Subject: waterproof digital servo for our steering units

Hello,

We build steering units for a large maker of radio-controlled off-road cars. We need a standard-size waterproof digital servo that turns the steering arm to match the receiver's pulse, 90° each way. We will take 100,000 a year. Our customer reopens prices every spring, so we must start at 7.50 US dollars each or less, with room to come down.

At 7.4 V it must give 18 kg·cm stalled and swing 60° in 0.17 s unloaded. The working load is 6 kg on a 10 mm arm, moved in short bursts and held in between. Arms are 10 to 25 mm long. A wheel jammed against a kerb can stall the servo on any of them, and that must damage neither the mechanics nor the electrics. Free play at the shaft may be 1° at most. The car supplies 5 to 8.4 V and no more than 3 A. It runs in rain and dust, so we ask for IP54.

The frames exist. Their opening is 41 by 20.5 mm, with a relief for the lead in the middle of one short side, 10 mm wide and 5 mm deep. Four screws stand on 49.5 by 10 mm and need 4.4 mm holes. The shaft is on the centreline, 10.2 mm from the middle towards the lead. We have 30 mm below the mounting face, and 20 mm above it to the shaft's end. Mass is 70 g at most. Our arms fit the 25-tooth spline, 5.9 mm across and 3.5 mm long, with an M3 screw. The lead ends in a three-way JR plug.

We expect the usual servo maker's shop: electronics assembly, presses, die casting, lathes and mills, plastics moulding and gear cutting, with outside suppliers for plating, sintered and metal-moulded parts, heat treatment, rubber, motors and bearings.

Regards,
Purchasing, steering units

# The design

**What a jammed wheel does to the servo**

18 kg·cm is 1.77 N·m. On a 25 mm arm that is a side pull of 71 N at the spline, and on a 10 mm arm 177 N. The working load is 59 N on 10 mm, or 0.6 N·m. The stall therefore sizes the teeth, pins and bearings, and the working load sizes the heating. At 7.4 V and 3 A the servo can draw 22 W.

**Motor and ratio**

The price points to a brushed iron-core motor, not a coreless one. A can of 15.5 by 17.5 mm gives 11 mN·m stalled at 3 A, and 18,000 rpm. A ratio of 273.7 then gives 0.011 × 273.7 × 0.88⁴ = 1.8 N·m, taking 88 per cent for each of four stages. Speed is 18,000 × 6 / 273.7 = 395°/s, or 60° in 0.152 s.

Three stages would save a gear, but each would need about 6.5:1. A 10-tooth pinion of module 0.3 then asks for a 65-tooth wheel, 19.5 mm at the pitch circle. The 20.5 mm opening less two 1.2 mm walls leaves 18.1 mm. Four stages it is: 10:48, 11:48, 10:49 and 15:40.

**Folding four stages into 41 mm**

In one row, the four centre distances add up to 37.5 mm before half the motor and half the output gear are added. That cannot fit. So the first and third gears turn on one centre pin, one above the other, and the second gear stands over the motor. From output to centre pin is 11.1 mm, and from there to the second pin 8.85 mm.

The motor stands upright under a 2 mm deck, with the gears above. A motor lying down would need a right-angle stage. The second pin lands almost on the motor's axis, so a moulded hood bridges the motor pinion and carries the pin. The second wheel is shaped like a hat and turns round the hood. The potentiometer hangs under the output shaft, and the board lies below it, beside the motor.

**Brass where it is fast, steel where it is slow**

Stalled, the tooth forces from motor to output are about 6, 24, 103 and 219 N. With a form factor of about 0.35, the third wheel sees 103 / (2.5 × 0.3 × 0.35) = 390 MPa at its roots. That is too much for brass, so this wheel, the output gear and the three compound pinions are case-hardened 16MnCr5. The second wheel sees 24 / (1.6 × 0.3 × 0.35) = 143 MPa, where half-hard C360 yields at about 310 MPa, so the first two wheels stay brass and need no heat treatment, which serves the price. The second wheel's flanks may bed in a little at stall. The brief allows no damage there, so this stays open: the flank pressure must be worked out before release, and the wheel made of case-hardened steel if brass can't bear it.

Each wheel is pressed onto its pinion's own teeth, turned down to a stub. The teeth carry the torque, and the 0.03 mm press only centres the wheel.

Moulded seats wander, so the two fast meshes have 0.06 mm of backlash. The two slow ones have only 0.02 mm, since theirs shows at the arm: 0.02 mm on the output's 8.07 mm working radius is 0.14°. The price of this is that the moulds must be corrected until those seats are true.

**Pins held at both ends**

The last two meshes load the centre pin with 219 and 103 N, at 5.7 and 9.4 mm above its foot. Held at the foot alone, a 2 mm pin would see about 2,800 MPa. Held at the head as well, it sees about 900 MPa, which a dowel of 60 HRC, with a strength of over 2,000 MPa, takes. So the top case carries a brass bush for each pin head. Two raised guides on the middle case enter notched ribs in the top case with 0.01 mm a side, and set the halves true before the pins meet their bushes.

**Output shaft**

Plain bushes would be cheaper, but their wear becomes free play. Two 6 × 10 × 2.5 mm ball bearings stand 9.5 mm apart. The lower one sits on a hollow boss of the deck, inside a recess in the gear, so the potentiometer's shaft can pass up through it. A sprung fork in the gear pinches that shaft, so the feedback adds no play.

On a 25 mm arm the worst sums of arm pull and tooth force are about 180 N on the upper bearing and 200 N on the lower. A bearing of this size is rated at about 220 N static. On a 10 mm arm they reach about 350 and 260 N. Wider bearings would raise the stack. A larger bore would need a thicker shaft shoulder, and the present one passes the third wheel with only 0.17 mm to spare. So the bore stays and this model misses the need, as reported below. Before release both bearings must give way to stronger ones, or pairs, rated above the loads in the higher stack; over 3 mm of the height allowed above the mounting face is still free, but they will add to the price. Two things have to be worked out first: how a pair would share its load, since the plastic boss gives most at its top, and how a wider upper ring would leave room for the stop blocks.

The same 260 N, 3.05 mm above the deck, bends the boss's root: 260 × 3.05 / 28.8 mm³ = 28 MPa, with higher local peaks still to be tested. Seven ribs and a 1.2 mm root radius, cut short beside the first wheel, spread it into the deck. A taller lower bearing, or a pair, will load the root more, so the test must be made with the new bearings.

The gear is metal-injection moulded, because it combines a recess, a pocket and a stop lug. The teeth are then hobbed and the bearing seats ground. The lug reaches 7.2 mm, inside the 7.34 mm root radius, so the hob runs clear. The lug meets two blocks of the top case at ±96°, beyond the commanded travel.

**A plastic case**

The three case parts weigh about 18 g in glass-filled nylon. Aluminium is twice as dense and would take the servo from 58 to about 76 g, over the limit. An aluminium middle part alone would pass on mass and cool the motor better, but its seats would need machining, and the price rules that out. At 100,000 a year, three moulds pay. They open along the shaft, so every seat, post and rib points up or down.

**Keeping rain out**

Each seam has a lip and a 0.9 mm silicone cord in a 0.64 mm gap, squeezed by 29 per cent. The case screws stand outside the cords and need no seals. A 6 × 1 mm O-ring seals the shaft. A rubber grommet seals the three wires and hooks behind the middle case's lip.

**Heat, board and wires**

A stall at 3 A for 2 s puts 3² × 2.47 Ω × 2 s = 44 J into the winding, about 75 K. The controller then has to cut the current to 0.75 A. Holding the working load needs 0.6 A at most, as friction in the gears helps. Lifting it needs 3 × 0.6 / 1.77 = 1 A, so only in bursts.

Two wires run to the motor, three to the potentiometer and three to the plug. None crosses a moving joint. The potentiometer's wires are 30 mm long and fold away, so the board is soldered outside the case.

Motor, potentiometer, bearings, pins, screws, O-ring, plug and twist tie are bought.

**Building and opening it**

The pins are pressed into the middle case, then the motor and potentiometer are screwed to the deck. The first gear, lower bearing, second gear, output gear and third gear go in from above. A gasket goes round the upper lip, and the top case follows with its O-ring, bushes and bearing. From below come the second gasket, the wired board, the grommet and the bottom case. Four long screws clamp all three case parts, and undoing them opens the servo for service.

**Against the brief**

The model still has the 6 × 10 × 2.5 mm bearings; the stronger ones are not in it yet.

- Stall torque: 1.8 N·m by calculation, only 2 per cent over the target and resting on the assumed 88 per cent a stage, without the voltage lost in the lead and bridge; to be tested. If it falls short, the ratio must rise, for which the speed leaves about a tenth.
- Speed: 0.152 s for 60° by calculation, leaving out drag in the gears and seal; to be tested.
- Travel: met mechanically, ±90° with stops at ±96°; matching the pulse waits for the controller's program.
- Working load: holding and short lifts met by estimate. Holding warms the winding by at most 0.6² × 3.4 Ω (hot) × 45 K/W = 55 K, against 85 K at the 0.75 A limit, and lifting adds about 4 K a second; steady lifting would overheat the motor.
- Stall on any arm, mechanics: missed. Under about 18.5 mm the bearings exceed their static rating and may become rough. The second wheel's flanks are open too.
- Stall, electrics: to be tested; the controller's program is still to be written.
- Free play: estimated at 0.65°, to be tested.
- Supply: 5 to 8.4 V, with current chopped at 3 A; to be tested with that program.
- IP54: to be tested.
- Opening: met. The body is 40.4 by 20.2 mm, and the grommet, 8.8 mm wide and 1.4 mm proud, passes the relief.
- Screw pattern, shaft position, M3 screw and plug: met, with 4.4 mm holes on 49.5 by 10 mm, the shaft 10.2 mm from the middle towards the lead, 6 mm of M3 thread and a three-way JR plug.
- Spline: met, 25 teeth, 5.9 mm across and 3.5 mm long. Its grooves run out on a cone that stands 0.3 mm out of the case. A shaft ending 3.5 mm above the case would leave only 3.2 mm of full groove, so it ends at 3.8 mm; how your arms seat there is to be tested.
- Depth below the mounting face: met, 25.7 of 30 mm. Height above it: met, 16.6 of 20 mm.
- Mass: about 58 g by estimate, within 70 g.
- Volume: the processes suit 100,000 a year.
- Price: not costed; to be worked out with the stronger bearings before release. The iron-core motor, plastic case and brass fast wheels serve it.

design.py (build123d, millimetres) builds the pieces and their assembly, and ends with product, the parts list, where each made piece names the folder of its shop programs. Its other words: bodies: what moves as one, the first standing still; joins: how the copies of a body hold; joints: a tree, each at 0 in the pose drawn; couples: gears, screws, belts and cables; cables: drawn only; order: each copy with the way it comes from, and how far; show: about six seconds of the product at work; stands: false if it is held, hung or bolted down; mounted: what a wall, door or bench holds; in_place: wound, tied or threaded where it sits; yearly: how many are made in a year; spec: the ratings, loads, sizes and flows of such a product; drives: what moves each axis; tools: tool points with their payload. Part 1 of 2:

FILE: design.py
"""Standard-size waterproof digital servo, 18 kg cm: three-part case, four spur stages, potentiometer feedback."""
import math

from build123d import *


# Case
LENGTH, WIDTH, HEIGHT = 40.4, 20.2, 38  # widest at the lower seam
CORNER = 1.2
DRAFT = 0.5
LOWER_SEAM, UPPER_SEAM = 9.8, 24.7
SEAM_BREAK = 0.12
TOP_DRAFT = 1.8
EAVES = 34.5  # where the roof's end bevels begin
ROOF_FRONT, ROOF_BACK, ROOF_EDGE, EDGE = -18.9, 14, 0.5, 0.3
BOSS_D, BOSS_TOP = 12.4, 38.5
LABEL_X, LABEL_L, LABEL_W, LABEL_R, LABEL_T, LABEL_SINK = 5.1, 16, 12, 1, 0.2, 0.1
RELIEF, RELIEF_H, BASE_EDGE = 3.9, 0.8, 0.7  # the four lower corners are relieved, and the base is rounded

# Ears: the standard servo pattern of 49.5 x 10
EAR_SPAN, EAR_W, EAR_Z, EAR_T, EAR_R, EAR_EDGE = 55, 19.6, 25.7, 2.5, 0.5, 0.2
MOUNT_X, MOUNT_Y, MOUNT_D, MOUNT_SLOT = 49.5, 10, 4.4, 2.4
RIB_T, RIB_H, RIB_TIP = 1, 2.7, 25.4

# Inside of the case
LIP_L, LIP_W, LIP_CUT = 37.2, 17, 4.9  # the eight-sided lip at each seam, inside the screws
LIP_T, LIP_H, LIP_R, LIP_PLAY, LIP_LEAD = 0.82, 1.6, 2.5, 0.1, 0.25
GUIDE_X, GUIDE_H, GUIDE_PLAY, GUIDE_GRIP = (-5, 11.5), 2.7, 0.01, 1.2  # raised lengths of the upper lip, which set the top case true to the deck
CORD, GLAND_W, GLAND_H = 0.9, 0.64, 1.2  # seam gasket and its rebate
FLOOR, CEILING, CEILING_BREAK = 1.3, 36.7, 33.6
ROOF_INSIDE, TRAY_CUT = (-0.3, 0, 4.7), 0.5  # how the lip's outline changes at the ceiling and round the screw heads
DECK, DECK_T = 22.7, 2
BOSS_ROOT_R, BOSS_RIB_T, BOSS_RIBS = 1.2, 1.2, (55, 90, 135, 180, 225, 270, 305)  # root and ribs of the lower bearing's boss
WEB, INSIDE_R = 0.9, 0.5
SCREW_X, SCREW_Y = 35.8, 15.5
SCREW_D, SCREW_L, SCREW_HEAD, SCREW_HEAD_H = 2, 28, 3.4, 1.3
SCREW_SEAT, SCREW_CLEAR, SCREW_PILOT, SCREW_PILOT_L = 2.3, 2.2, 1.7, 7

# Gear train as (module, teeth, shift, backlash): 273.7 to 1
PRESSURE_ANGLE, BACKLASH, TIP_CUT = 20, 0.01, 0.15  # the pinions' tips are cut back by TIP_CUT modules, to leave a land
FAST_BACKLASH = 0.05  # the two fast wheels have thinner teeth, so that they run free wherever their moulded seats fall
MOTOR_PINION, WHEEL_1 = (0.3, 10, 0.4, BACKLASH), (0.3, 48, -0.4, FAST_BACKLASH)
PINION_1, WHEEL_2 = (0.3, 11, 0.4, BACKLASH), (0.3, 48, -0.4, FAST_BACKLASH)
PINION_2, WHEEL_3 = (0.3, 10, 0.4, BACKLASH), (0.3, 49, -0.4, BACKLASH)
PINION_3, OUTPUT_WHEEL = (0.4, 15, 0.65, BACKLASH), (0.4, 40, -0.4, BACKLASH)


def centre_distance(a, b):
    return a[0] * ((a[1] + b[1]) / 2 + a[2] + b[2])


def tip_d(gear):
    return gear[0] * (gear[1] + 2 + 2 * gear[2] - (2 * TIP_CUT if gear[2] > 0 else 0))


def root_d(gear):
    return gear[0] * (gear[1] - 2.5 + 2 * gear[2])


OUTPUT_X = -10.2
CENTRE_X = OUTPUT_X + centre_distance(PINION_3, OUTPUT_WHEEL)
SECOND_X = CENTRE_X + centre_distance(PINION_1, WHEEL_2)
MOTOR_X = CENTRE_X + centre_distance(MOTOR_PINION, WHEEL_1)
CENTRE_PIN_D, CENTRE_PIN_L, SECOND_PIN_D, SECOND_PIN_L = 2, 15, 1.5, 10
PIN_PRESS, PIN_SNUG, PIN_PLAY = 0.01, 0.01, 0.02  # each pin is tight at its foot and snug at its head; the gears run on it
CLOSURE_1, CLOSURE_2 = 0.02, 0.01  # the two thin pinions are reamed so much wider, as their wheels press the bores in
BORE_1, BORE_2, BORE_3 = CENTRE_PIN_D + PIN_PLAY + CLOSURE_1, SECOND_PIN_D + PIN_PLAY + CLOSURE_2, CENTRE_PIN_D + PIN_PLAY
BUSH_D, BUSH_L, BUSH_PROUD, BUSH_BOSS = 3.5, 2, 0.1, 5.7
PRESS, GAP, END_PLAY, BREAK, BORE_BREAK = 0.04, 0.2, 0.05, 0.15, 0.1
FACE_1, FACE_2, FACE_3, FACE_4 = 1, 1.6, 2.5, 4
STUB_1, STUB_2, STUB_3 = 3.5, 3.2, 6.4  # the pinions' shortened teeth, which key the wheels
STUB_PROUD, STUB_PRESS, STUB_MOUTH = 0.1, 0.03, 0.1  # the teeth carry the torque; the press only centres the wheel
TRAIN_PLAY, FACE_GAP = 0.2, 0.45  # every gear's end play between the cases, and the gap between faces that pass each other
CROWN_D, CROWN_ROOM, CROWN_T = 9.4, 7, 2
GEAR_1_Z = DECK + 2 * BUSH_PROUD
WHEEL_1_Z = GEAR_1_Z + STUB_PROUD
WHEEL_2_Z = WHEEL_1_Z + FACE_1 + FACE_GAP
GEAR_3_Z = WHEEL_2_Z + FACE_2 + FACE_GAP
OUTPUT_TEETH_Z = GEAR_3_Z + TRAIN_PLAY / 2
OUTPUT_TEETH_TOP = OUTPUT_TEETH_Z + FACE_4
WHEEL_3_Z = OUTPUT_TEETH_TOP + FACE_GAP
TRAIN_TOP = WHEEL_3_Z + FACE_3 + 2 * GAP
CROWN_TOP = WHEEL_3_Z - FACE_GAP
HOOD_TOP = CROWN_TOP - CROWN_T - STUB_PROUD
TOP_BUSH_Z = TRAIN_TOP + TRAIN_PLAY
CENTRE_PIN_Z = GEAR_1_Z - BUSH_L
SECOND_PIN_Z = CENTRE_PIN_Z + CENTRE_PIN_L - SECOND_PIN_L
HOOD_D, HOOD_ROOM, HOOD_CEILING, HOOD_POST = 6.4, 4.3, 24.7, 4.2

# Output shaft: the 25-tooth servo spline of 5.9 with an M3 horn screw
SPLINE_TEETH, SPLINE_D, SPLINE_ROOT, SPLINE_LAND, SPLINE_L = 25, 5.9, 5.25, 0.12, 3.5
HORN_SCREW, HORN_CORE, HORN_THREAD_L, HORN_HOLE_L, HORN_SINK = 3, 2.5, 6, 10, 3.5
BEARING_BORE, BEARING_D, BEARING_W, INNER_RING, OUTER_RING = 6, 10, 2.5, 7.1, 8.9  # MR106
LOWER_BEARING_Z, UPPER_BEARING_Z, SHOULDER_D, SHOULDER_R, SLIP = 24.5, 34, 6.8, 0.25, 0.02
SHOULDER_Z, RECESS_TOP = UPPER_BEARING_Z - TRAIN_PLAY, LOWER_BEARING_Z + BEARING_W + GAP
SEAT_PRESS, BOSS_PRESS, BEARING_SLIP = 0.02, 0.01, 0.01  # light fits for the thin rings; both bearings stand captive between a shoulder and the gear
OUTPUT_HUB_D = 12
SHAFT_HOLE, SHAFT_RING, SHAFT_RING_ROOM, SHAFT_LIP = 6.2, 1, 7.65, 0.7
SEAL_LEAD, JOURNAL_TOP = 20, BOSS_TOP - SHAFT_LIP  # the spline's grooves run out on a cone, which leads the O-ring and the bearing onto the journal
RUN_OUT_TOP = JOURNAL_TOP + (BEARING_BORE - BEARING_SLIP - SPLINE_ROOT) / 2 / math.tan(math.radians(SEAL_LEAD))
SPLINE_TOP = RUN_OUT_TOP + SPLINE_L  # the grooves have their full depth over the whole of SPLINE_L
DRIVER_L, DRIVER_W, DRIVER_H, DRIVER_JAW, DRIVER_BITE, BLADE_T, BLADE_L = 3, 3.6, 3, 0.8, 0.04, 1.5, 1.9  # the potentiometer's driver and blade
TRAVEL, RATED_ARM = 90, 10
STOP_REACH, STOP_W, STOP_H, STOP_BLOCK, STOP_ANGLE = 7.2, 2, 2.65, 3.2, 96  # lug on the gear and blocks in the top case

# Motor, potentiometer and board
MOTOR_D, MOTOR_L, MOTOR_Z, MOTOR_SHAFT, MOTOR_SHAFT_L = 15.5, 17.5, 20.3, 1.5, 4
MOTOR_BOSS, MOTOR_BOSS_H, MOTOR_SCREWS, MOTOR_SCREW, MOTOR_SCREW_L = 5, 1, 10, 1.6, 4
MOTOR_SCREW_HEAD, MOTOR_THREAD_L, MOTOR_PLAY = 3.2, 2.5, 0.1
MOTOR_TABS, MOTOR_TAB_H, MOTOR_PINION_L, MOTOR_PINION_BORE = 10.4, 1, 2.4, 1.48
POT_Z, POT_W, POT_L, POT_H, POT_SHAFT, POT_BUSH, POT_BUSH_H, POT_PLAY = DECK - DECK_T - GAP, 8.4, 10, 4, 3, 4.4, 1.4, 0.25
POT_SCREWS, POT_EAR_Z, POT_EAR_T, POT_SCREW, POT_SCREW_L, POT_LUGS = 11.8, 17.8, 0.8, 1.7, 4.5, 2.5
BOARD_Z, BOARD_T, BOARD_PLAY, BOARD_END = 11.4, 1, 0.25, 1.5
LEDGE_X, LEDGE_REACH = (-12.6, 0.4), 0.95

LEAD_HOLES = {"black": (-13, -2.2, 0.9), "red": (-13, 0, 0.9), "white": (-13, 2.2, 0.9)}  # x, y, diameter
MOTOR_HOLES = [(-2.8, way * MOTOR_TABS / 2, 0.9) for way in (-1, 1)]
POT_HOLES = [(-16.4, y, 0.6) for y in (-1.5, 0, 1.5)]
POT_WIRE_D, POT_FOLD = 0.8, 3.8

# Lead
WIRE_D, WIRE_HOLE, WIRE_RING = 1.5, 1.3, 1.05  # the grommet seals and grips each wire
GROMMET_Z, GROMMET_D, GROMMET_T, GROMMET_NECK, GROMMET_SQUEEZE = 5.8, 8.8, 1.4, 5.4, 0.35
GROMMET_BACK, GROMMET_BACK_W, GROMMET_HOOK_W = 2.1, 8.4, 5  # its flange behind the wall and its hook behind the lip
PLUG_W, PLUG_T, PLUG_L, PLUG_COLLAR, PLUG_PITCH = 7.9, 2.6, 14, 4.6, 2.54  # JR servo plug
SOCKET, SOCKET_L, SOCKET_X, HEADER_PIN = 1.8, 10.5, 0.8, 0.7
PLUG_AT, PLUG_TURN, PLUG_DIP, PLUG_ROLL = (-39.8, 15.4, 8), 56, 5, 53
TIE_AT, TIE_TURN, TIE_W, TIE_T, TIE_WIRE, STRAND_PITCH = (-23.6, 39.2), 42, 3, 0.2, 0.5, 1.6

UP = (Align.CENTER, Align.CENTER, Align.MIN)
DOWN = (Align.CENTER, Align.CENTER, Align.MAX)


def lean(height):
    return height * math.tan(math.radians(DRAFT))


def inset(z):
    """How far the case has leant in at a height: both ways from the lower seam, and faster above the ears."""
    return lean(abs(min(z, UPPER_SEAM) - LOWER_SEAM)) + max(z - EAR_Z, 0) * math.tan(math.radians(TOP_DRAFT))


def case_outline(z):
    with BuildSketch(Plane.XY.offset(z)) as sketch:
        RectangleRounded(LENGTH - 2 * inset(z), WIDTH - 2 * inset(z), CORNER - inset(z))
    return sketch.sketch


def lip_outline(z, grow=0.0, cut=0.0, back=0.0):
    """The eight-sided outline of the lips, grown all round; cut deepens its corners, back shortens its far end."""
    x, y = LIP_L / 2 + grow, LIP_W / 2 + grow
    c = LIP_CUT + cut + grow * (2 - math.sqrt(2))
    with BuildSketch(Plane.XY.offset(z)) as sketch:
        Polygon((x - back, y - c), (x - back - c, y), (c - x, y), (-x, y - c), (-x, c - y), (c - x, -y), (x - back - c, -y), (x - back, c - y), align=None)
        fillet(sketch.vertices(), LIP_R + grow)
    return sketch.sketch


def screw_places(z):
    return [(sx * SCREW_X / 2, sy * SCREW_Y / 2, z) for sx in (-1, 1) for sy in (-1, 1)]


def guide_outline(grow=0.0):
    """The two guides on the upper lip, grown all round."""
    with BuildSketch(Plane.XY.offset(UPPER_SEAM + LIP_H - LIP_LEAD)) as sketch:
        with Locations(*[(sum(GUIDE_X) / 2, way * (LIP_W - LIP_T) / 2) for way in (-1, 1)]):
            Rectangle(GUIDE_X[1] - GUIDE_X[0] + 2 * grow, LIP_T + 2 * grow)
    return sketch.sketch


def flank(gear, steps=4):
    """One involute flank from its foot to the tip, as (radius, degrees from the tooth's middle)."""
    module, teeth, shift, backlash = gear
    a = math.radians(PRESSURE_ANGLE)
    base = module * teeth / 2 * math.cos(a)
    half = (math.pi / 2 + 2 * shift * math.tan(a) - backlash / module) / teeth + math.tan(a) - a
    foot, tip = (math.sqrt(max(d * d / 4 / base ** 2 - 1, 0)) for d in (root_d(gear), tip_d(gear)))
    rolls = [foot + (tip - foot) * k / steps for k in range(steps + 1)]
    return [(base * math.hypot(1, t), math.degrees(half - t + math.atan(t))) for t in rolls]


def polar(radius, degrees):
    return radius * math.cos(math.radians(degrees)), radius * math.sin(math.radians(degrees))


def gear_outline(gear, z=0.0):
    """Involute teeth, the first one on +x."""
    side, pitch, root = flank(gear), 360 / gear[1], root_d(gear) / 2
    (foot, wide), (tip, narrow) = side[0], side[-1]
    with BuildSketch(Plane.XY.offset(z)) as sketch:
        with BuildLine():
            for k in range(gear[1]):
                at = k * pitch
                for way in (-1, 1):
                    Spline(*[polar(r, at + way * a) for r, a in side])
                    if foot > root + 0.001:
                        Line(polar(root, at + way * wide), polar(foot, at + way * wide))
                ThreePointArc(polar(tip, at - narrow), polar(tip, at), polar(tip, at + narrow))
                ThreePointArc(polar(root, at + wide), polar(root, at + pitch / 2), polar(root, at + pitch - wide))
        make_face()
    return sketch.sketch


def star_bore(pinion, stub):
    """The splined bore of a wheel: its pinion's shortened teeth, tight on their tips."""
    teeth = gear_outline(pinion)
    with BuildSketch() as sketch:
        add(teeth)
        Circle(star_pilot(pinion) / 2)
        Circle((stub - STUB_PRESS) / 2, mode=Mode.INTERSECT)
    return sketch.sketch


def star_pilot(pinion):
    return math.ceil(root_d(pinion) * 10 + 0.5) / 10


def rim_edges(part, z):
    """The outer edges of the largest level face at a height."""
    faces = [f for f in part.faces().filter_by(Plane.XY) if abs(f.center().Z - z) < 0.001]
    return max(faces, key=lambda f: f.bounding_box().diagonal).outer_wire().edges()


def circles(part, d, z):
    return [e for e in part.edges().filter_by(GeomType.CIRCLE) if abs(2 * e.radius - d) < 0.002 and abs(e.arc_center.Z - z) < 0.002]


def make_top_case():
    with BuildPart() as case:
        with BuildSketch(Plane.XZ):
            side = [(LENGTH / 2 - inset(z), z) for z in (EAR_Z, EAVES)]
            Polygon(*side, (ROOF_BACK, HEIGHT), (ROOF_FRONT, HEIGHT), *[(-x, z) for x, z in side[::-1]], align=None)
        extrude(amount=WIDTH / 2, both=True)
        with BuildSketch(Plane.YZ):
            side = [(WIDTH / 2 - inset(z), z) for z in (EAR_Z, HEIGHT)]
            Polygon(*side, *[(-y, z) for y, z in side[::-1]], align=None)
        extrude(amount=LENGTH / 2, both=True, mode=Mode.INTERSECT)
        fillet([e for e in case.edges() if e.bounding_box().max.Z > EAR_Z + 1], ROOF_EDGE)
        with BuildSketch(Plane.XY.offset(UPPER_SEAM)):
            RectangleRounded(LENGTH - 2 * inset(UPPER_SEAM), WIDTH - 2 * inset(UPPER_SEAM), ROOF_EDGE)
        extrude(amount=EAR_Z - UPPER_SEAM)
        loft([case_outline(z) for z in (UPPER_SEAM, EAR_Z, HEIGHT)], ruled=True, mode=Mode.INTERSECT)
        with Locations((OUTPUT_X, 0, HEIGHT)):
            Cylinder(BOSS_D / 2, BOSS_TOP - HEIGHT, align=UP)
        fillet(circles(case, BOSS_D, BOSS_TOP), EDGE)
        with BuildSketch(Plane.XY.offset(HEIGHT)):
            with Locations((LABEL_X, 0)):
                RectangleRounded(LABEL_L + GAP, LABEL_W + GAP, LABEL_R + GAP / 2)
        extrude(amount=-LABEL_SINK, mode=Mode.SUBTRACT)

        # ears with keyhole slots and ribs
        with BuildSketch(Plane.XY.offset(EAR_Z)) as ears:
            RectangleRounded(EAR_SPAN, EAR_W, EAR_R)
            with GridLocations(MOUNT_X, MOUNT_Y, 2, 2):
                Circle(MOUNT_D / 2, mode=Mode.SUBTRACT)
            with GridLocations(EAR_SPAN, MOUNT_Y, 2, 2):
                Rectangle(EAR_SPAN - MOUNT_X, MOUNT_SLOT, mode=Mode.SUBTRACT)
            fillet([v for v in ears.vertices() if abs(v.X) > EAR_SPAN / 2 - 0.01 and abs(v.Y) < MOUNT_Y / 2 + MOUNT_SLOT], EDGE)
        ear_top, rib_root = EAR_Z + EAR_T, LENGTH / 2 - 0.4
        plate = extrude(amount=EAR_T, mode=Mode.PRIVATE)
        add(plate.fillet(EAR_EDGE, rim_edges(plate, ear_top)))
        with BuildSketch(Plane.XZ):
            Polygon((-RIB_TIP, ear_top), (RIB_TIP, ear_top), (rib_root, ear_top + RIB_H), (-rib_root, ear_top + RIB_H), align=None)
        extrude(amount=RIB_T / 2, both=True)

        # gear room and gasket rebate
        loft([lip_outline(UPPER_SEAM, LIP_PLAY + lean(LIP_H)), lip_outline(CEILING_BREAK, LIP_PLAY - lean(CEILING_BREAK - UPPER_SEAM - LIP_H)),
              lip_outline(CEILING, *ROOF_INSIDE)], ruled=True, mode=Mode.SUBTRACT)
        extrude(lip_outline(UPPER_SEAM, GLAND_W), GLAND_H, mode=Mode.SUBTRACT)
        loft([lip_outline(UPPER_SEAM, GLAND_W + BREAK), lip_outline(UPPER_SEAM + 2 * BREAK, GLAND_W)], ruled=True, mode=Mode.SUBTRACT)

        # bearing seat, bush bosses and their web
        boss_z = TOP_BUSH_Z + BUSH_PROUD
        with BuildSketch(Plane.XY.offset(UPPER_BEARING_Z)):
            with Locations((OUTPUT_X, 0)):
                Circle(BOSS_D / 2)
        extrude(amount=CEILING - UPPER_BEARING_Z)
        with BuildSketch(Plane.XY.offset(boss_z)):
            with Locations((CENTRE_X, 0), (SECOND_X, 0)):
                Circle(BUSH_BOSS / 2)
            with Locations((CENTRE_X, 0)):
                Rectangle(BUSH_BOSS + 2 * (SECOND_X - CENTRE_X - BUSH_D), WEB)
                Rectangle(WEB, LIP_W + GAP)
        extrude(amount=CEILING - boss_z)

        # four ribs, notched to fit the ends of the middle case's guides
        rib_z = UPPER_SEAM + LIP_H + GAP
        with BuildSketch(Plane.XY.offset(rib_z)):
            with Locations(*[(x + inward * (GUIDE_GRIP - WEB) / 2, way * (LIP_W - LIP_T + GLAND_W) / 2) for x, inward in zip(GUIDE_X, (1, -1)) for way in (-1, 1)]):
                Rectangle(GUIDE_GRIP + WEB, LIP_T + GLAND_W - 2 * END_PLAY)
        extrude(amount=CEILING - rib_z, taper=-DRAFT)
        extrude(guide_outline(GUIDE_PLAY), GUIDE_H + GAP, mode=Mode.SUBTRACT)

        # blocks that end the travel of the output's lug, outside the bearing's way in
        block_z, block_from = OUTPUT_TEETH_TOP + FACE_GAP, BEARING_D / 2 + GAP
        with BuildSketch(Plane.XY.offset(block_z)):
            for way in (-1, 1):
                with Locations(Pos(OUTPUT_X, 0) * Rot(0, 0, way * (180 - STOP_ANGLE)) * Pos(block_from, -way * (STOP_W + STOP_BLOCK) / 2)):
                    Rectangle(LIP_W / 2 + 0.7 - block_from, STOP_BLOCK, align=(Align.MIN, Align.CENTER))
        extrude(amount=CEILING - block_z, taper=-DRAFT)

        seat, seat_top = (BEARING_D - SEAT_PRESS) / 2, UPPER_BEARING_Z + BEARING_W
        with BuildSketch(Plane.XZ.shift_origin((OUTPUT_X, 0, 0))):
            Polygon((0, UPPER_BEARING_Z), (seat + 0.3, UPPER_BEARING_Z), (seat, UPPER_BEARING_Z + 0.3), (seat, seat_top), (OUTER_RING / 2, seat_top),
                    (OUTER_RING / 2, seat_top + BORE_BREAK), (SHAFT_RING_ROOM / 2 + 0.25, seat_top + BORE_BREAK), (SHAFT_RING_ROOM / 2, seat_top + 0.55),
                    (SHAFT_RING_ROOM / 2, JOURNAL_TOP), (SHAFT_HOLE / 2, JOURNAL_TOP), (SHAFT_HOLE / 2, BOSS_TOP), (0, BOSS_TOP), align=None)
        revolve(axis=Axis((OUTPUT_X, 0, 0), (0, 0, 1)), mode=Mode.SUBTRACT)
        with Locations((CENTRE_X, 0, TOP_BUSH_Z), (SECOND_X, 0, TOP_BUSH_Z)):
            Cylinder((BUSH_D - PRESS) / 2, BUSH_L, align=UP, mode=Mode.SUBTRACT)
        chamfer(circles(case, BUSH_D - PRESS, boss_z), 0.3)
        with Locations(*screw_places(UPPER_SEAM)):
            Cylinder(SCREW_PILOT / 2, SCREW_PILOT_L, align=UP, mode=Mode.SUBTRACT)
            Cone(SCREW_CLEAR / 2, SCREW_PILOT / 2, 0.5, align=UP, mode=Mode.SUBTRACT)
    return case.part


def hood():
    """The hood over the motor pinion, with its ribs and the post of the second pin; the first wheel passes down beside it."""
    with BuildPart() as part:
        with Locations((SECOND_X, 0, DECK)):
            Cone(HOOD_D / 2, HOOD_D / 2 - lean(HOOD_CEILING + WEB - DECK), HOOD_CEILING + WEB - DECK, align=UP)
            Cone(HOOD_POST / 2 + lean(HOOD_TOP - DECK), HOOD_POST / 2, HOOD_TOP - DECK, align=UP)
            with PolarLocations(HOOD_D / 2 - 0.5, 2, -35, 140):
                Box(LIP_W / 2 - HOOD_D / 2 + 0.2, WEB, WHEEL_2_Z - FACE_GAP - DECK, align=(Align.MIN, Align.CENTER, Align.MIN))
        with Locations((CENTRE_X, 0, DECK)):
            Cone(tip_d(WHEEL_1) / 2 + GAP, tip_d(WHEEL_1) / 2 + GAP + lean(HOOD_TOP - DECK), HOOD_TOP - DECK, align=UP, mode=Mode.SUBTRACT)
    return part.part


def boss_foot():
    """The rounded root of the lower bearing's boss, with ribs to the walls; the first wheel turns beside it."""
    root, height = SHOULDER_D / 2, LOWER_BEARING_Z - EDGE - DECK
    with BuildPart() as part:
        with Locations((OUTPUT_X, 0, DECK)):
            Cylinder(root + BOSS_ROOT_R, BOSS_ROOT_R, align=UP)
            with Locations((0, 0, BOSS_ROOT_R)):
                Torus(root + BOSS_ROOT_R, BOSS_ROOT_R, mode=Mode.SUBTRACT)
            with Locations(*[Rot(0, 0, angle) for angle in BOSS_RIBS]):
                Box(LIP_W, BOSS_RIB_T, height, align=(Align.MIN, Align.CENTER, Align.MIN))
        extrude(lip_outline(DECK, -LIP_T / 2), height, mode=Mode.INTERSECT)
        with Locations((CENTRE_X, 0, DECK)):
            Cylinder(tip_d(WHEEL_1) / 2 + GAP, height, align=UP, mode=Mode.SUBTRACT)
    return part.part


def make_middle_case():
    foot, deck_under, ledge, pocket = LOWER_SEAM - LIP_H, DECK - DECK_T, BOARD_Z + BOARD_T + GAP, MOTOR_D / 2 + MOTOR_PLAY
    with BuildPart() as case:
        extrude(case_outline(LOWER_SEAM), UPPER_SEAM - LOWER_SEAM, taper=DRAFT)
        chamfer([*rim_edges(case, LOWER_SEAM), *rim_edges(case, UPPER_SEAM)], SEAM_BREAK)

        # sealing lips, gear deck and the room under it
        extrude(lip_outline(foot), UPPER_SEAM + LIP_H - foot)
        chamfer([*rim_edges(case, foot), *rim_edges(case, UPPER_SEAM + LIP_H)], LIP_LEAD)
        extrude(lip_outline(DECK, -LIP_T), UPPER_SEAM + LIP_H - DECK, mode=Mode.SUBTRACT)
        loft([lip_outline(foot, -LIP_T), lip_outline(deck_under, -LIP_T - lean(deck_under - foot))], ruled=True, mode=Mode.SUBTRACT)
        fillet(rim_edges(case, deck_under), INSIDE_R)
        extrude(guide_outline(), GUIDE_H)
        chamfer(case.edges().group_by(Axis.Z)[-1], LIP_LEAD)

        # motor pocket with its wall, and ledges for the board
        with Locations((MOTOR_X, 0, foot)):
            Cone(pocket + lean(MOTOR_Z - foot), pocket, MOTOR_Z - foot, align=UP, mode=Mode.SUBTRACT)
        with BuildSketch(Plane.XY.offset(ledge)):
            with Locations((MOTOR_X, 0)):
                Circle(pocket + GAP + WEB)
                Circle(pocket + GAP, mode=Mode.SUBTRACT)
                Rectangle(LENGTH, LIP_W - LIP_T, align=(Align.MAX, Align.CENTER), mode=Mode.INTERSECT)
            with Locations(*[(x, way * (LIP_W - LIP_T - LEDGE_REACH) / 2) for x in LEDGE_X for way in (-1, 1)]):
                Rectangle(WEB, LIP_T + LEDGE_REACH)
        extrude(amount=deck_under - ledge, taper=-DRAFT)

        # motor pad, floor of the deck bush, and the posts of the potentiometer, which hangs by its ears alone
        with BuildSketch(Plane.XY.offset(MOTOR_Z)):
            with Locations((MOTOR_X, 0)):
                Circle(MOTOR_BOSS / 2 + 1.2)
                SlotCenterToCenter(MOTOR_SCREWS, 2.4 * MOTOR_SCREW, rotation=90)
            with Locations((CENTRE_X, 0)):
                Circle(BUSH_BOSS / 2)
        extrude(amount=deck_under - MOTOR_Z)
        with BuildSketch(Plane.XY.offset(POT_EAR_Z)):
            with Locations(*[(OUTPUT_X, way * (POT_SCREWS / 2 + 0.4)) for way in (-1, 1)]):
                SlotCenterToCenter(0.8, 2 * POT_SCREW, rotation=90)
            with Locations((OUTPUT_X, 0)):
                Rectangle(POT_L, POT_W + 2 * POT_PLAY, mode=Mode.SUBTRACT)
        extrude(amount=deck_under - POT_EAR_Z, taper=-DRAFT)

        # hollow boss of the lower bearing
        boss_top = LOWER_BEARING_Z + BEARING_W - GAP
        with Locations((OUTPUT_X, 0, DECK)):
            Cylinder(SHOULDER_D / 2, LOWER_BEARING_Z - DECK, align=UP)
        add(boss_foot())
        with Locations((OUTPUT_X, 0, LOWER_BEARING_Z)):
            Cylinder((BEARING_BORE + BOSS_PRESS) / 2, boss_top - LOWER_BEARING_Z, align=UP)
        chamfer(circles(case, BEARING_BORE + BOSS_PRESS, boss_top), 0.3)
        with Locations((OUTPUT_X, 0, deck_under)):
            Cone(POT_SHAFT / 2 + GAP + lean(boss_top - deck_under), POT_SHAFT / 2 + GAP, boss_top - deck_under, align=UP, mode=Mode.SUBTRACT)
            Cylinder(POT_BUSH / 2 + END_PLAY, POT_BUSH_H, align=UP, mode=Mode.SUBTRACT)
        chamfer(circles(case, POT_BUSH + 2 * END_PLAY, deck_under), 0.3)

        # hood, motor pilot and seats of the pins
        add(hood())
        with Locations((MOTOR_X, 0, MOTOR_Z)):
            Cone(HOOD_ROOM / 2 + lean(HOOD_CEILING - MOTOR_Z), HOOD_ROOM / 2, HOOD_CEILING - MOTOR_Z, align=UP, mode=Mode.SUBTRACT)
            Cylinder(MOTOR_BOSS / 2 + SLIP, MOTOR_BOSS_H + GAP, align=UP, mode=Mode.SUBTRACT)
            Cone(MOTOR_BOSS / 2 + 0.3, MOTOR_BOSS / 2, 0.3, align=UP, mode=Mode.SUBTRACT)
            with GridLocations(0, MOTOR_SCREWS, 1, 2):
                Cylinder(MOTOR_SCREW / 2 + 0.1, DECK - MOTOR_Z, align=UP, mode=Mode.SUBTRACT)
        with Locations((SECOND_X, 0, SECOND_PIN_Z)):
            Cylinder((SECOND_PIN_D - PIN_PRESS) / 2, SECOND_PIN_L, align=UP, mode=Mode.SUBTRACT)
        with Locations((CENTRE_X, 0, GEAR_1_Z)):
            Cylinder((BUSH_D - PRESS) / 2, BUSH_L, align=DOWN, mode=Mode.SUBTRACT)
        chamfer(circles(case, BUSH_D - PRESS, DECK), GAP)
        chamfer(circles(case, SECOND_PIN_D - PIN_PRESS, HOOD_TOP), BREAK)

        # screw holes
        with Locations(*[(OUTPUT_X, way * POT_SCREWS / 2, POT_EAR_Z) for way in (-1, 1)]):
            Cylinder(0.7, POT_SCREW_L - POT_EAR_T + 0.6, align=UP, mode=Mode.SUBTRACT)
        with Locations(*screw_places(LOWER_SEAM)):
            Cone(SCREW_CLEAR / 2 + lean(UPPER_SEAM - LOWER_SEAM), SCREW_CLEAR / 2, UPPER_SEAM - LOWER_SEAM, align=UP, mode=Mode.SUBTRACT)
    return case.part


def notch_outline(x, grow=0.0):
    """The cable notch, open to the lower seam, grown all round."""
    with BuildSketch(Plane.YZ.offset(x)) as sketch:
        with Locations((0, GROMMET_Z)):
            Circle(GROMMET_NECK / 2 + grow)
            Rectangle(GROMMET_NECK + 2 * grow, LOWER_SEAM + grow - GROMMET_Z, align=(Align.CENTER, Align.MIN))
    return sketch.sketch


def make_bottom_case():
    step = LOWER_SEAM - LIP_H - 0.1
    with BuildPart() as case:
        loft([case_outline(0), case_outline(LOWER_SEAM)], ruled=True)
        fillet(rim_edges(case, 0), BASE_EDGE)
        with BuildSketch():
            with GridLocations(LENGTH, WIDTH, 2, 2):
                RectangleRounded(2 * RELIEF, 2 * RELIEF, SCREW_HEAD / 2)
        extrude(amount=RELIEF_H, mode=Mode.SUBTRACT)

        # room, seat of the lip and gasket rebate
        loft([lip_outline(step, LIP_PLAY, TRAY_CUT), lip_outline(FLOOR, LIP_PLAY - lean(step - FLOOR), TRAY_CUT)], ruled=True, mode=Mode.SUBTRACT)
        fillet(rim_edges(case, FLOOR), INSIDE_R)
        extrude(lip_outline(step, LIP_PLAY), LOWER_SEAM - step, mode=Mode.SUBTRACT)
        extrude(lip_outline(LOWER_SEAM, GLAND_W), -GLAND_H, mode=Mode.SUBTRACT)
        loft([lip_outline(LOWER_SEAM, GLAND_W + BREAK), lip_outline(LOWER_SEAM - 2 * BREAK, GLAND_W)], ruled=True, mode=Mode.SUBTRACT)

        # cable notch, and behind it a flat seat for the grommet's flange
        extrude(notch_outline(-LENGTH / 2), 2, mode=Mode.SUBTRACT)
        with BuildSketch(Plane.XY.offset(LOWER_SEAM)):
            with Locations((-LIP_L / 2 - LIP_PLAY - END_PLAY, 0)):
                RectangleRounded(2 * GROMMET_BACK, GROMMET_BACK_W + GAP, INSIDE_R, align=(Align.MIN, Align.CENTER))
        extrude(amount=FLOOR - LOWER_SEAM, taper=DRAFT, mode=Mode.SUBTRACT)

        # ribs whose fingers trap the board under its ledges
        finger = LIP_W / 2 - LIP_T - GAP
        for x in LEDGE_X:
            for way in (-1, 1):
                with BuildSketch(Plane.XY.offset(step)):
                    with Locations((x, way * (finger + GAP))):
                        Rectangle(WEB, 2 * LEDGE_REACH + 0.4)
                extrude(amount=FLOOR - step, taper=-DRAFT)
                with Locations((x, way * (finger - LEDGE_REACH / 2), step)):
                    Box(WEB, LEDGE_REACH, BOARD_Z - step, align=UP)

        # sunk screw heads; the screws stand outside the gaskets
        with Locations(*screw_places(0)):
            Cylinder(SCREW_HEAD / 2 + 0.1, SCREW_SEAT, align=UP, mode=Mode.SUBTRACT)
            Cone(SCREW_CLEAR / 2 + lean(LOWER_SEAM), SCREW_CLEAR / 2, LOWER_SEAM, align=UP, mode=Mode.SUBTRACT)
    return case.part


def spline_points():
    points = []
    for k in range(SPLINE_TEETH):
        for d, at in ((SPLINE_D, k), (SPLINE_ROOT, k + 0.5)):
            points += [polar(d / 2, at * 360 / SPLINE_TEETH + way * math.degrees(SPLINE_LAND / d)) for way in (-1, 1)]
    return points


def stop_lug():
    with BuildPart() as lug:
        with BuildSketch(Plane.XY.offset(OUTPUT_TEETH_TOP)):
            RectangleRounded(STOP_REACH, STOP_W, GAP, align=(Align.MAX, Align.CENTER))
        extrude(amount=STOP_H, taper=DRAFT)
    return lug.part


def driver_pocket():
    with BuildPart() as pocket:
        with BuildSketch(Plane.XY.offset(RECESS_TOP)):
            RectangleRounded(DRIVER_L + 2 * GAP, DRIVER_W - PRESS, GAP)
        extrude(amount=DRIVER_H)
    return pocket.part


def make_output_gear():
    seat, seat_top = (BEARING_D + BEARING_SLIP) / 2, LOWER_BEARING_Z + BEARING_W
    shaft = (BEARING_BORE - BEARING_SLIP) / 2
    with BuildPart() as gear:
        extrude(gear_outline(OUTPUT_WHEEL, OUTPUT_TEETH_Z), FACE_4)
        with BuildSketch(Plane.XZ):
            Polygon((0, LOWER_BEARING_Z), (OUTPUT_HUB_D / 2, LOWER_BEARING_Z), (OUTPUT_HUB_D / 2, OUTPUT_TEETH_TOP), (SHOULDER_D / 2, OUTPUT_TEETH_TOP),
                    (SHOULDER_D / 2, SHOULDER_Z), (shaft, SHOULDER_Z), (shaft, JOURNAL_TOP), (SPLINE_ROOT / 2 - SLIP, RUN_OUT_TOP + END_PLAY), (0, RUN_OUT_TOP + END_PLAY), align=None)
        revolve(axis=Axis.Z)
        fillet(circles(gear, SHOULDER_D, OUTPUT_TEETH_TOP), SHOULDER_R)
        add(stop_lug())
        with BuildSketch(Plane.XY.offset(JOURNAL_TOP)):
            Polygon(*spline_points(), align=None)
        extrude(amount=SPLINE_TOP - JOURNAL_TOP)
        with BuildSketch(Plane.XZ):
            Polygon((SPLINE_D / 2 - 0.3, SPLINE_TOP), (SPLINE_D / 2 + 0.1, SPLINE_TOP - 0.4), (SPLINE_D / 2 + 0.1, SPLINE_TOP), align=None)
            # recess for the lower bearing
            Polygon((0, LOWER_BEARING_Z), (seat + 0.3, LOWER_BEARING_Z), (seat, LOWER_BEARING_Z + 0.3), (seat, seat_top), (OUTER_RING / 2, seat_top),
                    (OUTER_RING / 2, RECESS_TOP), (0, RECESS_TOP), align=None)
        revolve(axis=Axis.Z, mode=Mode.SUBTRACT)
        with Locations((0, 0, SPLINE_TOP)):
            CounterSinkHole(HORN_SCREW / 2, HORN_SINK / 2, HORN_THREAD_L, 90)
            Hole(HORN_CORE / 2, HORN_HOLE_L)  # cored deep to keep the wall even
        add(driver_pocket(), mode=Mode.SUBTRACT)
    return gear.part


def make_driver():
    """A fork whose sprung jaws pinch the potentiometer's blade, so that it follows the output without play."""
    inner, root = BLADE_T / 2 + END_PLAY, DRIVER_H - WEB
    outer = inner + DRIVER_JAW
    half = [(inner, root), (BLADE_T / 2 - DRIVER_BITE, 0.45), (BLADE_T / 2 - DRIVER_BITE, 0.3), (inner + GAP, 0), (outer, 0), (outer, root),
            (DRIVER_W / 2, root), (DRIVER_W / 2, DRIVER_H - BREAK), (DRIVER_W / 2 - BREAK, DRIVER_H)]
    with BuildPart() as driver:
        with BuildSketch(Plane.YZ):
            Polygon(*half, *[(-y, z) for y, z in half[::-1]], align=None)
        extrude(amount=DRIVER_L / 2, both=True)
    return driver.part


def pinion(gear, bore, length, stub, stub_l, stub_up=False):
    """A pinion whose teeth are turned down at one end to a stub that takes the wheel."""
    tip, lead = tip_d(gear) / 2 + 1, stub / 2 - BREAK
    turned = [(lead, 0), (tip, 0), (tip, stub_l), (stub / 2, stub_l), (stub / 2, 2 * BREAK)]
    with BuildPart() as part:
        extrude(gear_outline(gear), length)
        with BuildSketch(Plane.XZ):
            Polygon(*[(r, length - z if stub_up else z) for r, z in turned], align=None)
        revolve(axis=Axis.Z, mode=Mode.SUBTRACT)
        Hole(bore / 2)
        chamfer([*circles(part, bore, 0), *circles(part, bore, length)], BORE_BREAK)
    return part.part


def star_mouth(stub):
    """The countersink that leads a pinion's stub into its wheel, pointing down."""
    return Solid.make_cone(0, (stub + STUB_MOUTH) / 2, (stub + STUB_MOUTH) / 2, Plane.XY.offset(-(stub + STUB_MOUTH) / 2))


def wheel(gear, face, its_pinion, stub, mouths):
    with BuildPart() as part:
        extrude(gear_outline(gear), face)
        extrude(star_bore(its_pinion, stub), face, mode=Mode.SUBTRACT)
        with Locations(*mouths):
            add(star_mouth(stub), mode=Mode.SUBTRACT)
    return part.part


def make_motor_pinion():
    with BuildPart() as part:
        extrude(gear_outline(MOTOR_PINION), MOTOR_PINION_L)
        Hole(MOTOR_PINION_BORE / 2)
        chamfer(circles(part, MOTOR_PINION_BORE, 0), BORE_BREAK)
    return part.part


def make_pinion_1():
    return pinion(PINION_1, BORE_1, GEAR_3_Z - GEAR_1_Z, STUB_1, STUB_PROUD + FACE_1)


def make_pinion_2():
    return pinion(PINION_2, BORE_2, TRAIN_TOP - HOOD_TOP, STUB_2, STUB_PROUD + CROWN_T)


def make_pinion_3():
    return pinion(PINION_3, BORE_3, TRAIN_TOP - GEAR_3_Z, STUB_3, TRAIN_TOP - WHEEL_3_Z, stub_up=True)


def make_wheel_1():
    return wheel(WHEEL_1, FACE_1, PINION_1, STUB_1, [Pos(0, 0, FACE_1)])


def make_wheel_2():  # shaped like a hat, to cover the hood
    height = CROWN_TOP - WHEEL_2_Z
    with BuildPart() as part:
        extrude(gear_outline(WHEEL_2), FACE_2)
        Cylinder(CROWN_D / 2, height, align=UP)
        chamfer(circles(part, CROWN_D, height), 0.3)
        Cylinder(CROWN_ROOM / 2, height - CROWN_T, align=UP, mode=Mode.SUBTRACT)
        extrude(star_bore(PINION_2, STUB_2), height, mode=Mode.SUBTRACT)
        with Locations((0, 0, height)):
            add(star_mouth(STUB_2), mode=Mode.SUBTRACT)
    return part.part


def make_wheel_3():
    return wheel(WHEEL_3, FACE_3, PINION_3, STUB_3, [Pos(0, 0, FACE_3), Rot(180, 0, 0)])


def bush(bore):
    with BuildPart() as part:
        Cylinder(BUSH_D / 2, BUSH_L, align=UP)  # knurled to grip the case, drawn plain
        chamfer(part.edges().filter_by(GeomType.CIRCLE), BREAK)
        Hole(bore / 2)
        chamfer([*circles(part, bore, 0), *circles(part, bore, BUSH_L)], BREAK)
    return part.part


def make_deck_bush():
    return bush(CENTRE_PIN_D - PIN_PRESS)


def make_centre_bush():
    return bush(CENTRE_PIN_D + PIN_SNUG)


def make_second_bush():
    return bush(SECOND_PIN_D + PIN_SNUG)


def make_gasket():  # a round cord that follows the lip
    path = lip_outline(0, GLAND_W / 2).face().outer_wire()
    with BuildPart() as gasket:
        with BuildSketch(Plane(path @ 0, z_dir=path % 0)):
            Circle(CORD / 2)
        sweep(path=path)
    return gasket.part


def wire_places():
    """Black, red and white in the grommet, as (y, z)."""
    return [(y, GROMMET_Z + z) for y, z in (polar(WIRE_RING, a) for a in (90, 210, 330))]


def make_grommet():
    outside, inside, foot = -LENGTH / 2, -LIP_L / 2 - LIP_PLAY, LOWER_SEAM - LIP_H
    with BuildPart() as grommet:
        with BuildSketch(Plane.YZ.offset(outside)):
            with Locations((0, GROMMET_Z)):
                Circle(GROMMET_D / 2)
        extrude(amount=-GROMMET_T)
        fillet(grommet.edges().filter_by(GeomType.CIRCLE).sort_by(Axis.X)[0], 0.5)
        # neck, drawn free, that is squeezed into the notch, with the gasket's rebate
        extrude(notch_outline(outside, GROMMET_SQUEEZE), inside - outside + END_PLAY)
        extrude(lip_outline(LOWER_SEAM, GLAND_W), GLAND_H, both=True, mode=Mode.SUBTRACT)
        # flange behind the wall, and hook behind the middle case's lip
        with BuildSketch(Plane.YZ.offset(inside + END_PLAY)):
            with Locations((0, foot)):
                RectangleRounded(GROMMET_BACK_W, foot - FLOOR - EDGE, INSIDE_R, align=(Align.CENTER, Align.MAX))
        extrude(amount=GROMMET_BACK)
        with Locations((inside + END_PLAY + GROMMET_BACK, 0, foot)):
            Box(GROMMET_BACK - LIP_PLAY - LIP_T, GROMMET_HOOK_W, LIP_H + GROMMET_SQUEEZE, align=(Align.MAX, Align.CENTER, Align.MIN))
        with BuildSketch(Plane.YZ.offset(outside)):
            with Locations(*wire_places()):
                Circle(WIRE_HOLE / 2)
        extrude(amount=GROMMET_D, both=True, mode=Mode.SUBTRACT)
    return grommet.part


def board_outline():
    x, y = LIP_L / 2 - LIP_T - BOARD_PLAY, LIP_W / 2 - LIP_T - BOARD_PLAY
    c = LIP_CUT - (LIP_T + BOARD_PLAY) * (2 - math.sqrt(2)) + GAP
    return [(BOARD_END, y), (c - x, y), (-x, y - c), (-x, c - y), (c - x, -y), (BOARD_END, -y)]


def make_board():
    with BuildPart() as board:
        with BuildSketch():
            Polygon(*board_outline(), align=None)
            for x, y, d in [*LEAD_HOLES.values(), *MOTOR_HOLES, *POT_HOLES]:
                with Locations((x, y)):
                    Circle(d / 2, mode=Mode.SUBTRACT)
        extrude(amount=BOARD_T)
    return board.part


def make_label():
    with BuildPart() as label:
        with BuildSketch():
            RectangleRounded(LABEL_L, LABEL_W, LABEL_R)
        extrude(amount=LABEL_T)
    return label.part


# Bought parts

def make_motor():
    with BuildPart() as motor:
        Cylinder(MOTOR_D / 2, MOTOR_L, align=DOWN)
        fillet(circles(motor, MOTOR_D, 0), 0.6)
        Cylinder(MOTOR_BOSS / 2, MOTOR_BOSS_H, align=UP)
        with Locations((0, 0, -MOTOR_L)):
            Cylinder(MOTOR_BOSS / 2, MOTOR_BOSS_H, align=DOWN)
            with GridLocations(0, MOTOR_TABS, 1, 2):
                Box(1.6, 0.3, MOTOR_TAB_H, align=DOWN)
        with Locations((0, 0, MOTOR_BOSS_H)):
            Cylinder(MOTOR_SHAFT / 2 + SLIP, MOTOR_L + MOTOR_BOSS_H, align=DOWN, mode=Mode.SUBTRACT)
        with GridLocations(0, MOTOR_SCREWS, 1, 2):
            Cylinder(MOTOR_SCREW / 2, MOTOR_THREAD_L, align=DOWN, mode=Mode.SUBTRACT)
    return motor.part


def make_motor_shaft():
    with BuildPart() as shaft:
        with Locations((0, 0, MOTOR_SHAFT_L)):
            Cylinder(MOTOR_SHAFT / 2, MOTOR_SHAFT_L + MOTOR_L - END_PLAY, align=DOWN)
        chamfer(circles(shaft, MOTOR_SHAFT, MOTOR_SHAFT_L), BREAK)
    return shaft.part


def make_potentiometer():
    with BuildPart() as pot:
        with BuildSketch():
            RectangleRounded(POT_L, POT_W, 1.5)
        extrude(amount=-POT_H)
        with BuildSketch(Plane.XY.offset(POT_EAR_Z - POT_Z)):
            SlotOverall(POT_SCREWS + 3, 3.4, rotation=90)
            with GridLocations(0, POT_SCREWS, 1, 2):
                Circle(POT_SCREW / 2 + 0.1, mode=Mode.SUBTRACT)
        extrude(amount=-POT_EAR_T)
        Cylinder(POT_BUSH / 2, POT_BUSH_H, align=UP)
        with Locations((POT_L / 2 - 1, 0, -POT_H)):
            with GridLocations(0, POT_LUGS, 1, 3):
                Box(0.3, 1.2, 1.4, align=DOWN)
        with Locations((0, 0, 1 - POT_H)):
            Cylinder(POT_SHAFT / 2 + SLIP, 2 * POT_H, align=UP, mode=Mode.SUBTRACT)
    return pot.part


def make_potentiometer_shaft():
    blade, foot = RECESS_TOP - EDGE - POT_Z, 1 - POT_H + END_PLAY
    with BuildPart() as shaft:
        with Locations((0, 0, foot)):
            Cylinder(POT_SHAFT / 2, blade + BLADE_L - foot, align=UP)
        with Locations((0, 0, blade)):
            with GridLocations(0, BLADE_T + POT_SHAFT, 1, 2):
                Box(POT_SHAFT, POT_SHAFT, BLADE_L, align=UP, mode=Mode.SUBTRACT)
        chamfer(shaft.faces().sort_by(Axis.Z)[-1].edges(), 0.3)
    return shaft.part


def make_inner_ring():
    with BuildPart() as ring:
        Cylinder(INNER_RING / 2, BEARING_W, align=UP)
        Hole(BEARING_BORE / 2)
    return ring.part


def make_outer_ring():  # with its balls and cage
    with BuildPart() as ring:
        Cylinder(BEARING_D / 2, BEARING_W, align=UP)
        chamfer(ring.edges().filter_by(GeomType.CIRCLE), 0.1)
        Hole(INNER_RING / 2 + SLIP)
        with Locations((0, 0, 0), (0, 0, BEARING_W)):
            Cylinder(OUTER_RING / 2, 2 * BREAK, mode=Mode.SUBTRACT)
    return ring.part


def dowel(d, length):
    with BuildPart() as pin:
        Cylinder(d / 2, length, align=UP)
        chamfer(pin.edges().filter_by(GeomType.CIRCLE), BREAK)
    return pin.part


def pan_screw(d, length, head, head_h, point):
    with BuildPart() as screw:
        with BuildSketch(Plane.XZ) as section:
            Polygon((0, -length), (0.35 * d, -length), (d / 2, point - length), (d / 2, 0), (head / 2, 0), (head / 2, head_h), (0, head_h), align=None)
            fillet([v for v in section.vertices() if v.X > d / 2 and v.Y > 0], 0.45 * head_h)
        revolve(axis=Axis.Z)
        with BuildSketch(Plane.XY.offset(head_h)):
            Rectangle(0.55 * head, 0.14 * head)
            Rectangle(0.14 * head, 0.55 * head)
        extrude(amount=-0.6 * head_h, mode=Mode.SUBTRACT)
    return screw.part


def o_ring(bore, cord):
    with BuildPart() as ring:
        Torus((bore + cord) / 2, cord / 2)
    return ring.part


def make_plug_housing():
    """The mouth is at x = 0; the two bevelled edges key it in its socket."""
    with BuildPart() as plug:
        Box(PLUG_L - PLUG_COLLAR, PLUG_W, PLUG_T, align=(Align.MIN, Align.CENTER, Align.CENTER))
        chamfer(plug.edges().filter_by(Axis.X).group_by(Axis.Z)[-1], 0.5)
        with Locations((PLUG_L, 0, GAP / 2)):
            Box(PLUG_COLLAR, PLUG_W, PLUG_T + GAP, align=(Align.MAX, Align.CENTER, Align.CENTER))
        with GridLocations(0, PLUG_PITCH, 1, 3):
            Box(2 * SOCKET_X, 1.1, 1.1, mode=Mode.SUBTRACT)
            with Locations((SOCKET_X, 0, 0)):
                Box(PLUG_L, SOCKET + END_PLAY, SOCKET + END_PLAY, align=(Align.MIN, Align.CENTER, Align.CENTER), mode=Mode.SUBTRACT)
            with Locations((PLUG_L / 2, 0, -PLUG_T / 2)):  # latch windows
                Box(2.4, 1.5, 1, mode=Mode.SUBTRACT)
    return plug.part


def make_plug_socket():  # box contact with its lance and crimp barrel
    with BuildPart() as socket:
        Box(SOCKET_L / 2, SOCKET, SOCKET, align=(Align.MIN, Align.CENTER, Align.CENTER))
        with BuildSketch(Plane.YZ.offset(SOCKET_L / 2)):
            Circle(SOCKET / 2 - END_PLAY)
        extrude(amount=SOCKET_L / 2)
        with Locations((PLUG_L / 2 - SOCKET_X + 1.15, 0, -SOCKET / 4)):
            Box(1.5, 0.8, 0.75, align=(Align.MAX, Align.CENTER, Align.MAX))
        Box(SOCKET_L, HEADER_PIN, HEADER_PIN, mode=Mode.SUBTRACT)
        with BuildSketch(Plane.YZ.offset(SOCKET_L)):
            Circle(WIRE_D / 2)
        extrude(amount=-2, mode=Mode.SUBTRACT)
    return socket.part


def make_twist_tie():
    """A foil strip with a wire in it, round four strands of the lead that run along x; its ends are twisted and curled."""
    wide, high, bend = 4 * STRAND_PITCH + 1.2, 3 * WIRE_D + 0.7, 2.2
    middle = high / 2 + TIE_WIRE * 0.7
    with BuildPart() as tie:
        for width, thick in ((TIE_W, TIE_T), (TIE_WIRE, TIE_WIRE * 0.7)):
            with BuildSketch(Plane.YZ):
                with Locations((0, middle)):
                    RectangleRounded(wide + 2 * thick, high + 2 * thick, bend + thick)
                    RectangleRounded(wide, high, bend, mode=Mode.SUBTRACT)
            extrude(amount=width / 2, both=True)
        tail = Plane((-0.6, wide / 2 + 0.15, middle - 0.5), x_dir=(0, 0, 1), z_dir=(-1, 0.25, 0))
        with BuildSketch(tail, mode=Mode.PRIVATE) as ends:
            Ellipse(0.9, 0.3)
        add(Solid.extrude_linear_with_rotation(ends.sketch.face(), tail.origin, tail.z_dir * 3.6, 360))
        with Locations(tail.offset(5) * Rot(0, 60, 0)):
            Torus(1.1, 1)
    return tie.part


def meshed(turned, a, b):
    """The angle of gear b, on the +x side of gear a, when a is turned so far."""
    return (180 + 180 / b[1] - turned * a[1] / b[1]) % (360 / b[1])

GEAR_3_TURN = meshed(0, OUTPUT_WHEEL, PINION_3)
GEAR_2_TURN = meshed(GEAR_3_TURN, WHEEL_3, PINION_2)
GEAR_1_TURN = (180 + 180 / WHEEL_2[1] - GEAR_2_TURN) * WHEEL_2[1] / PINION_1[1] % (360 / PINION_1[1])
MOTOR_TURN = meshed(GEAR_1_TURN, WHEEL_1, MOTOR_PINION)
PLUG_PLACE = Pos(PLUG_AT) * Rot(0, 0, PLUG_TURN) * Rot(0, PLUG_DIP, 0) * Rot(PLUG_ROLL, 0, 0)
TIE_PLACE = Pos(*TIE_AT) * Rot(0, 0, TIE_TURN)

if __name__ == "__main__":
    socket = make_plug_socket()
    gasket, inner_ring, outer_ring = make_gasket(), make_inner_ring(), make_outer_ring()
    case_screw = pan_screw(SCREW_D, SCREW_L, SCREW_HEAD, SCREW_HEAD_H, 0.8)
    motor_screw, pot_screw = pan_screw(MOTOR_SCREW, MOTOR_SCREW_L, MOTOR_SCREW_HEAD, 1.3, GAP), pan_screw(POT_SCREW, POT_SCREW_L, 3.2, 1.4, 1.3)
    assembly = Compound(children=[
        Location((0, 0, 0)) * make_middle_case(),  # Middle case-1
        Location((0, 0, 0)) * make_top_case(),  # Top case-1
        Location((0, 0, 0)) * make_bottom_case(),  # Bottom case-1
        Location((OUTPUT_X, 0, 0)) * make_output_gear(),  # Output gear-1
        Location((OUTPUT_X, 0, RECESS_TOP)) * make_driver(),  # Potentiometer driver-1
        Location((CENTRE_X, 0, GEAR_3_Z), GEAR_3_TURN) * make_pinion_3(),  # Third pinion-1
        Location((CENTRE_X, 0, WHEEL_3_Z), GEAR_3_TURN) * make_wheel_3(),  # Third wheel-1
        Location((SECOND_X, 0, HOOD_TOP), GEAR_2_TURN) * make_pinion_2(),  # Second pinion-1
        Location((SECOND_X, 0, WHEEL_2_Z), GEAR_2_TURN) * make_wheel_2(),  # Second wheel-1
        Location((CENTRE_X, 0, GEAR_1_Z), GEAR_1_TURN) * make_pinion_1(),  # First pinion-1
        Location((CENTRE_X, 0, WHEEL_1_Z), GEAR_1_TURN) * make_wheel_1(),  # First wheel-1
        Location((MOTOR_X, 0, MOTOR_Z + MOTOR_SHAFT_L - MOTOR_PINION_L), MOTOR_TURN) * make_motor_pinion(),  # Motor pinion-1
        Location((MOTOR_X, 0, MOTOR_Z)) * make_motor(),  # Motor-1
        Location((MOTOR_X, 0, MOTOR_Z)) * make_motor_shaft(),  # Motor shaft-1
        *[Location((MOTOR_X, way * MOTOR_SCREWS / 2, DECK)) * motor_screw for way in (-1, 1)],  # Motor screw
        Location((OUTPUT_X, 0, POT_Z)) * make_potentiometer(),  # Potentiometer-1
        Location((OUTPUT_X, 0, POT_Z)) * make_potentiometer_shaft(),  # Potentiometer shaft-1
        *[Location((OUTPUT_X, way * POT_SCREWS / 2, POT_EAR_Z - POT_EAR_T), (180, 0, 0)) * pot_screw for way in (-1, 1)],  # Potentiometer screw
        Location((CENTRE_X, 0, CENTRE_PIN_Z)) * dowel(CENTRE_PIN_D, CENTRE_PIN_L),  # Centre pin-1
        Location((SECOND_X, 0, SECOND_PIN_Z)) * dowel(SECOND_PIN_D, SECOND_PIN_L),  # Second pin-1
        Location((CENTRE_X, 0, CENTRE_PIN_Z)) * make_deck_bush(),  # Deck bush-1
        Location((CENTRE_X, 0, TOP_BUSH_Z)) * make_centre_bush(),  # Centre bush-1
        Location((SECOND_X, 0, TOP_BUSH_Z)) * make_second_bush(),  # Second bush-1
        *[Location((OUTPUT_X, 0, z)) * inner_ring for z in (LOWER_BEARING_Z, UPPER_BEARING_Z)],  # Bearing inner ring
        *[Location((OUTPUT_X, 0, z)) * outer_ring for z in (LOWER_BEARING_Z, UPPER_BEARING_Z)],  # Bearing outer ring
        Location((OUTPUT_X, 0, JOURNAL_TOP - SHAFT_RING / 2)) * o_ring(BEARING_BORE, SHAFT_RING),  # Shaft O-ring-1
        *[Location((0, 0, z)) * gasket for z in (LOWER_SEAM - GLAND_H / 2, UPPER_SEAM + GLAND_H / 2)],  # Case gasket
        Location((0, 0, 0)) * make_grommet(),  # Grommet-1
        Location((0, 0, BOARD_Z)) * make_board(),  # Control board-1
        *[Location(at, (180, 0, 0)) * case_screw for at in screw_places(SCREW_SEAT)],  # Case screw
        Location((LABEL_X, 0, HEIGHT - LABEL_SINK)) * make_label(),  # Label-1
        PLUG_PLACE * make_plug_housing(),  # Plug housing-1
        *[PLUG_PLACE * Pos(SOCKET_X, k * PLUG_PITCH, 0) * socket for k in (-1, 0, 1)],  # Plug socket
        TIE_PLACE * make_twist_tie(),  # Twist tie-1
    ])

ABOVE, BELOW = [0, 0, 1], [0, 0, -1]
MOTOR_NAME = "brushed iron-core DC motor 15.5 x 17.5, 7.4 V, 18000 rpm, 11 mN m and 3 A stalled"
POT_NAME = "servo potentiometer 9 mm, 5k linear, 220 deg, flatted shaft"
PLUG_NAME = "servo power and signal plug, JR 3-way 2.54 mm, with crimp sockets, 8.4 V 3 A"
BEARING_NAME = "ball bearing MR106 6 x 10 x 2.5"


def copies(name, count):
    return [f"{name}-{k + 1}" for k in range(count)]


def put(names, way, travel=45):
    return {"put": names, "from": way, "travel": travel}


def made(folder, material, finish):
    return {"folder": folder, "material": material, "finish": finish}


def spindle(name, body, x):
    return {"name": name, "type": "hinge", "on": "case", "moves": body, "at": [x, 0, WHEEL_2_Z], "axis": ABOVE}


def point(at, way=None):
    return ["case", [round(v, 2) for v in at], *([[round(v, 3) for v in way]] if way else [])]


def tied(strand):
    """Where a strand of the folded lead passes through the twist tie."""
    return tuple((TIE_PLACE * Pos(0, (strand - 1.5) * STRAND_PITCH)).position)[:2]


LEAD_FOLDS = [(-27.6, 27.6), (-25.2, 32.6), tied(0), (-18.4, 41.2), (-14.7, 44.2),
              (-10.4, 46), (-6, 46.9), (-2.9, 48.2), (-1.7, 50.6), (-3, 52.9), (-6.1, 53.8), (-10.2, 53.3), (-14.9, 51.4), (-20.2, 47.2), tied(3),
              (-31.2, 35), (-35.5, 32.3), (-38.8, 30), (-41, 27.2), (-41.7, 24), (-40.6, 21.4), (-38.2, 21), (-36.4, 23), (-34.2, 26.6), (-30.4, 32.6), tied(2),
              (-19.4, 45.8), (-15.1, 49.3), (-10.6, 51.3), (-6.5, 52), (-4.4, 51.6), (-3.8, 50.6), (-4.8, 49.7), (-7.2, 49.3), (-11.4, 48.6), (-15.7, 46.7), (-19.4, 43.2), tied(1)]
LEAD_TWIST = {"black": [(-23, 0.2, 5.8), (-24.2, 0.9, 3.9), (-25.8, 2, 2.2), (-28, 3.7, 1.1), (-30.4, 6.4, 0.8), (-32.6, 9.8, 0.9), (-33.1, 13.4, 1.1), (-32.2, 17.6, 1.3), (-30, 22.4, 1.4)],
              "red": [(-22.5, -0.3, 4.8), (-23.2, 2.1, 4.2), (-25, 3.4, 3.3), (-27.8, 4.5, 2.5), (-30.9, 6.1, 2.2), (-33.6, 9, 1.9), (-34.2, 13, 2.2), (-32.8, 17.4, 2.6), (-30.4, 22.2, 2.8)],
              "white": [(-22.3, 2, 5.4), (-23, 3.5, 5.3), (-24.7, 4.5, 4.7), (-27.4, 5.2, 4), (-31.2, 5.8, 3.7), (-34.4, 8.2, 3), (-35.3, 12.6, 3.3), (-33.5, 17.2, 3.9), (-30.8, 22, 4.2)]}
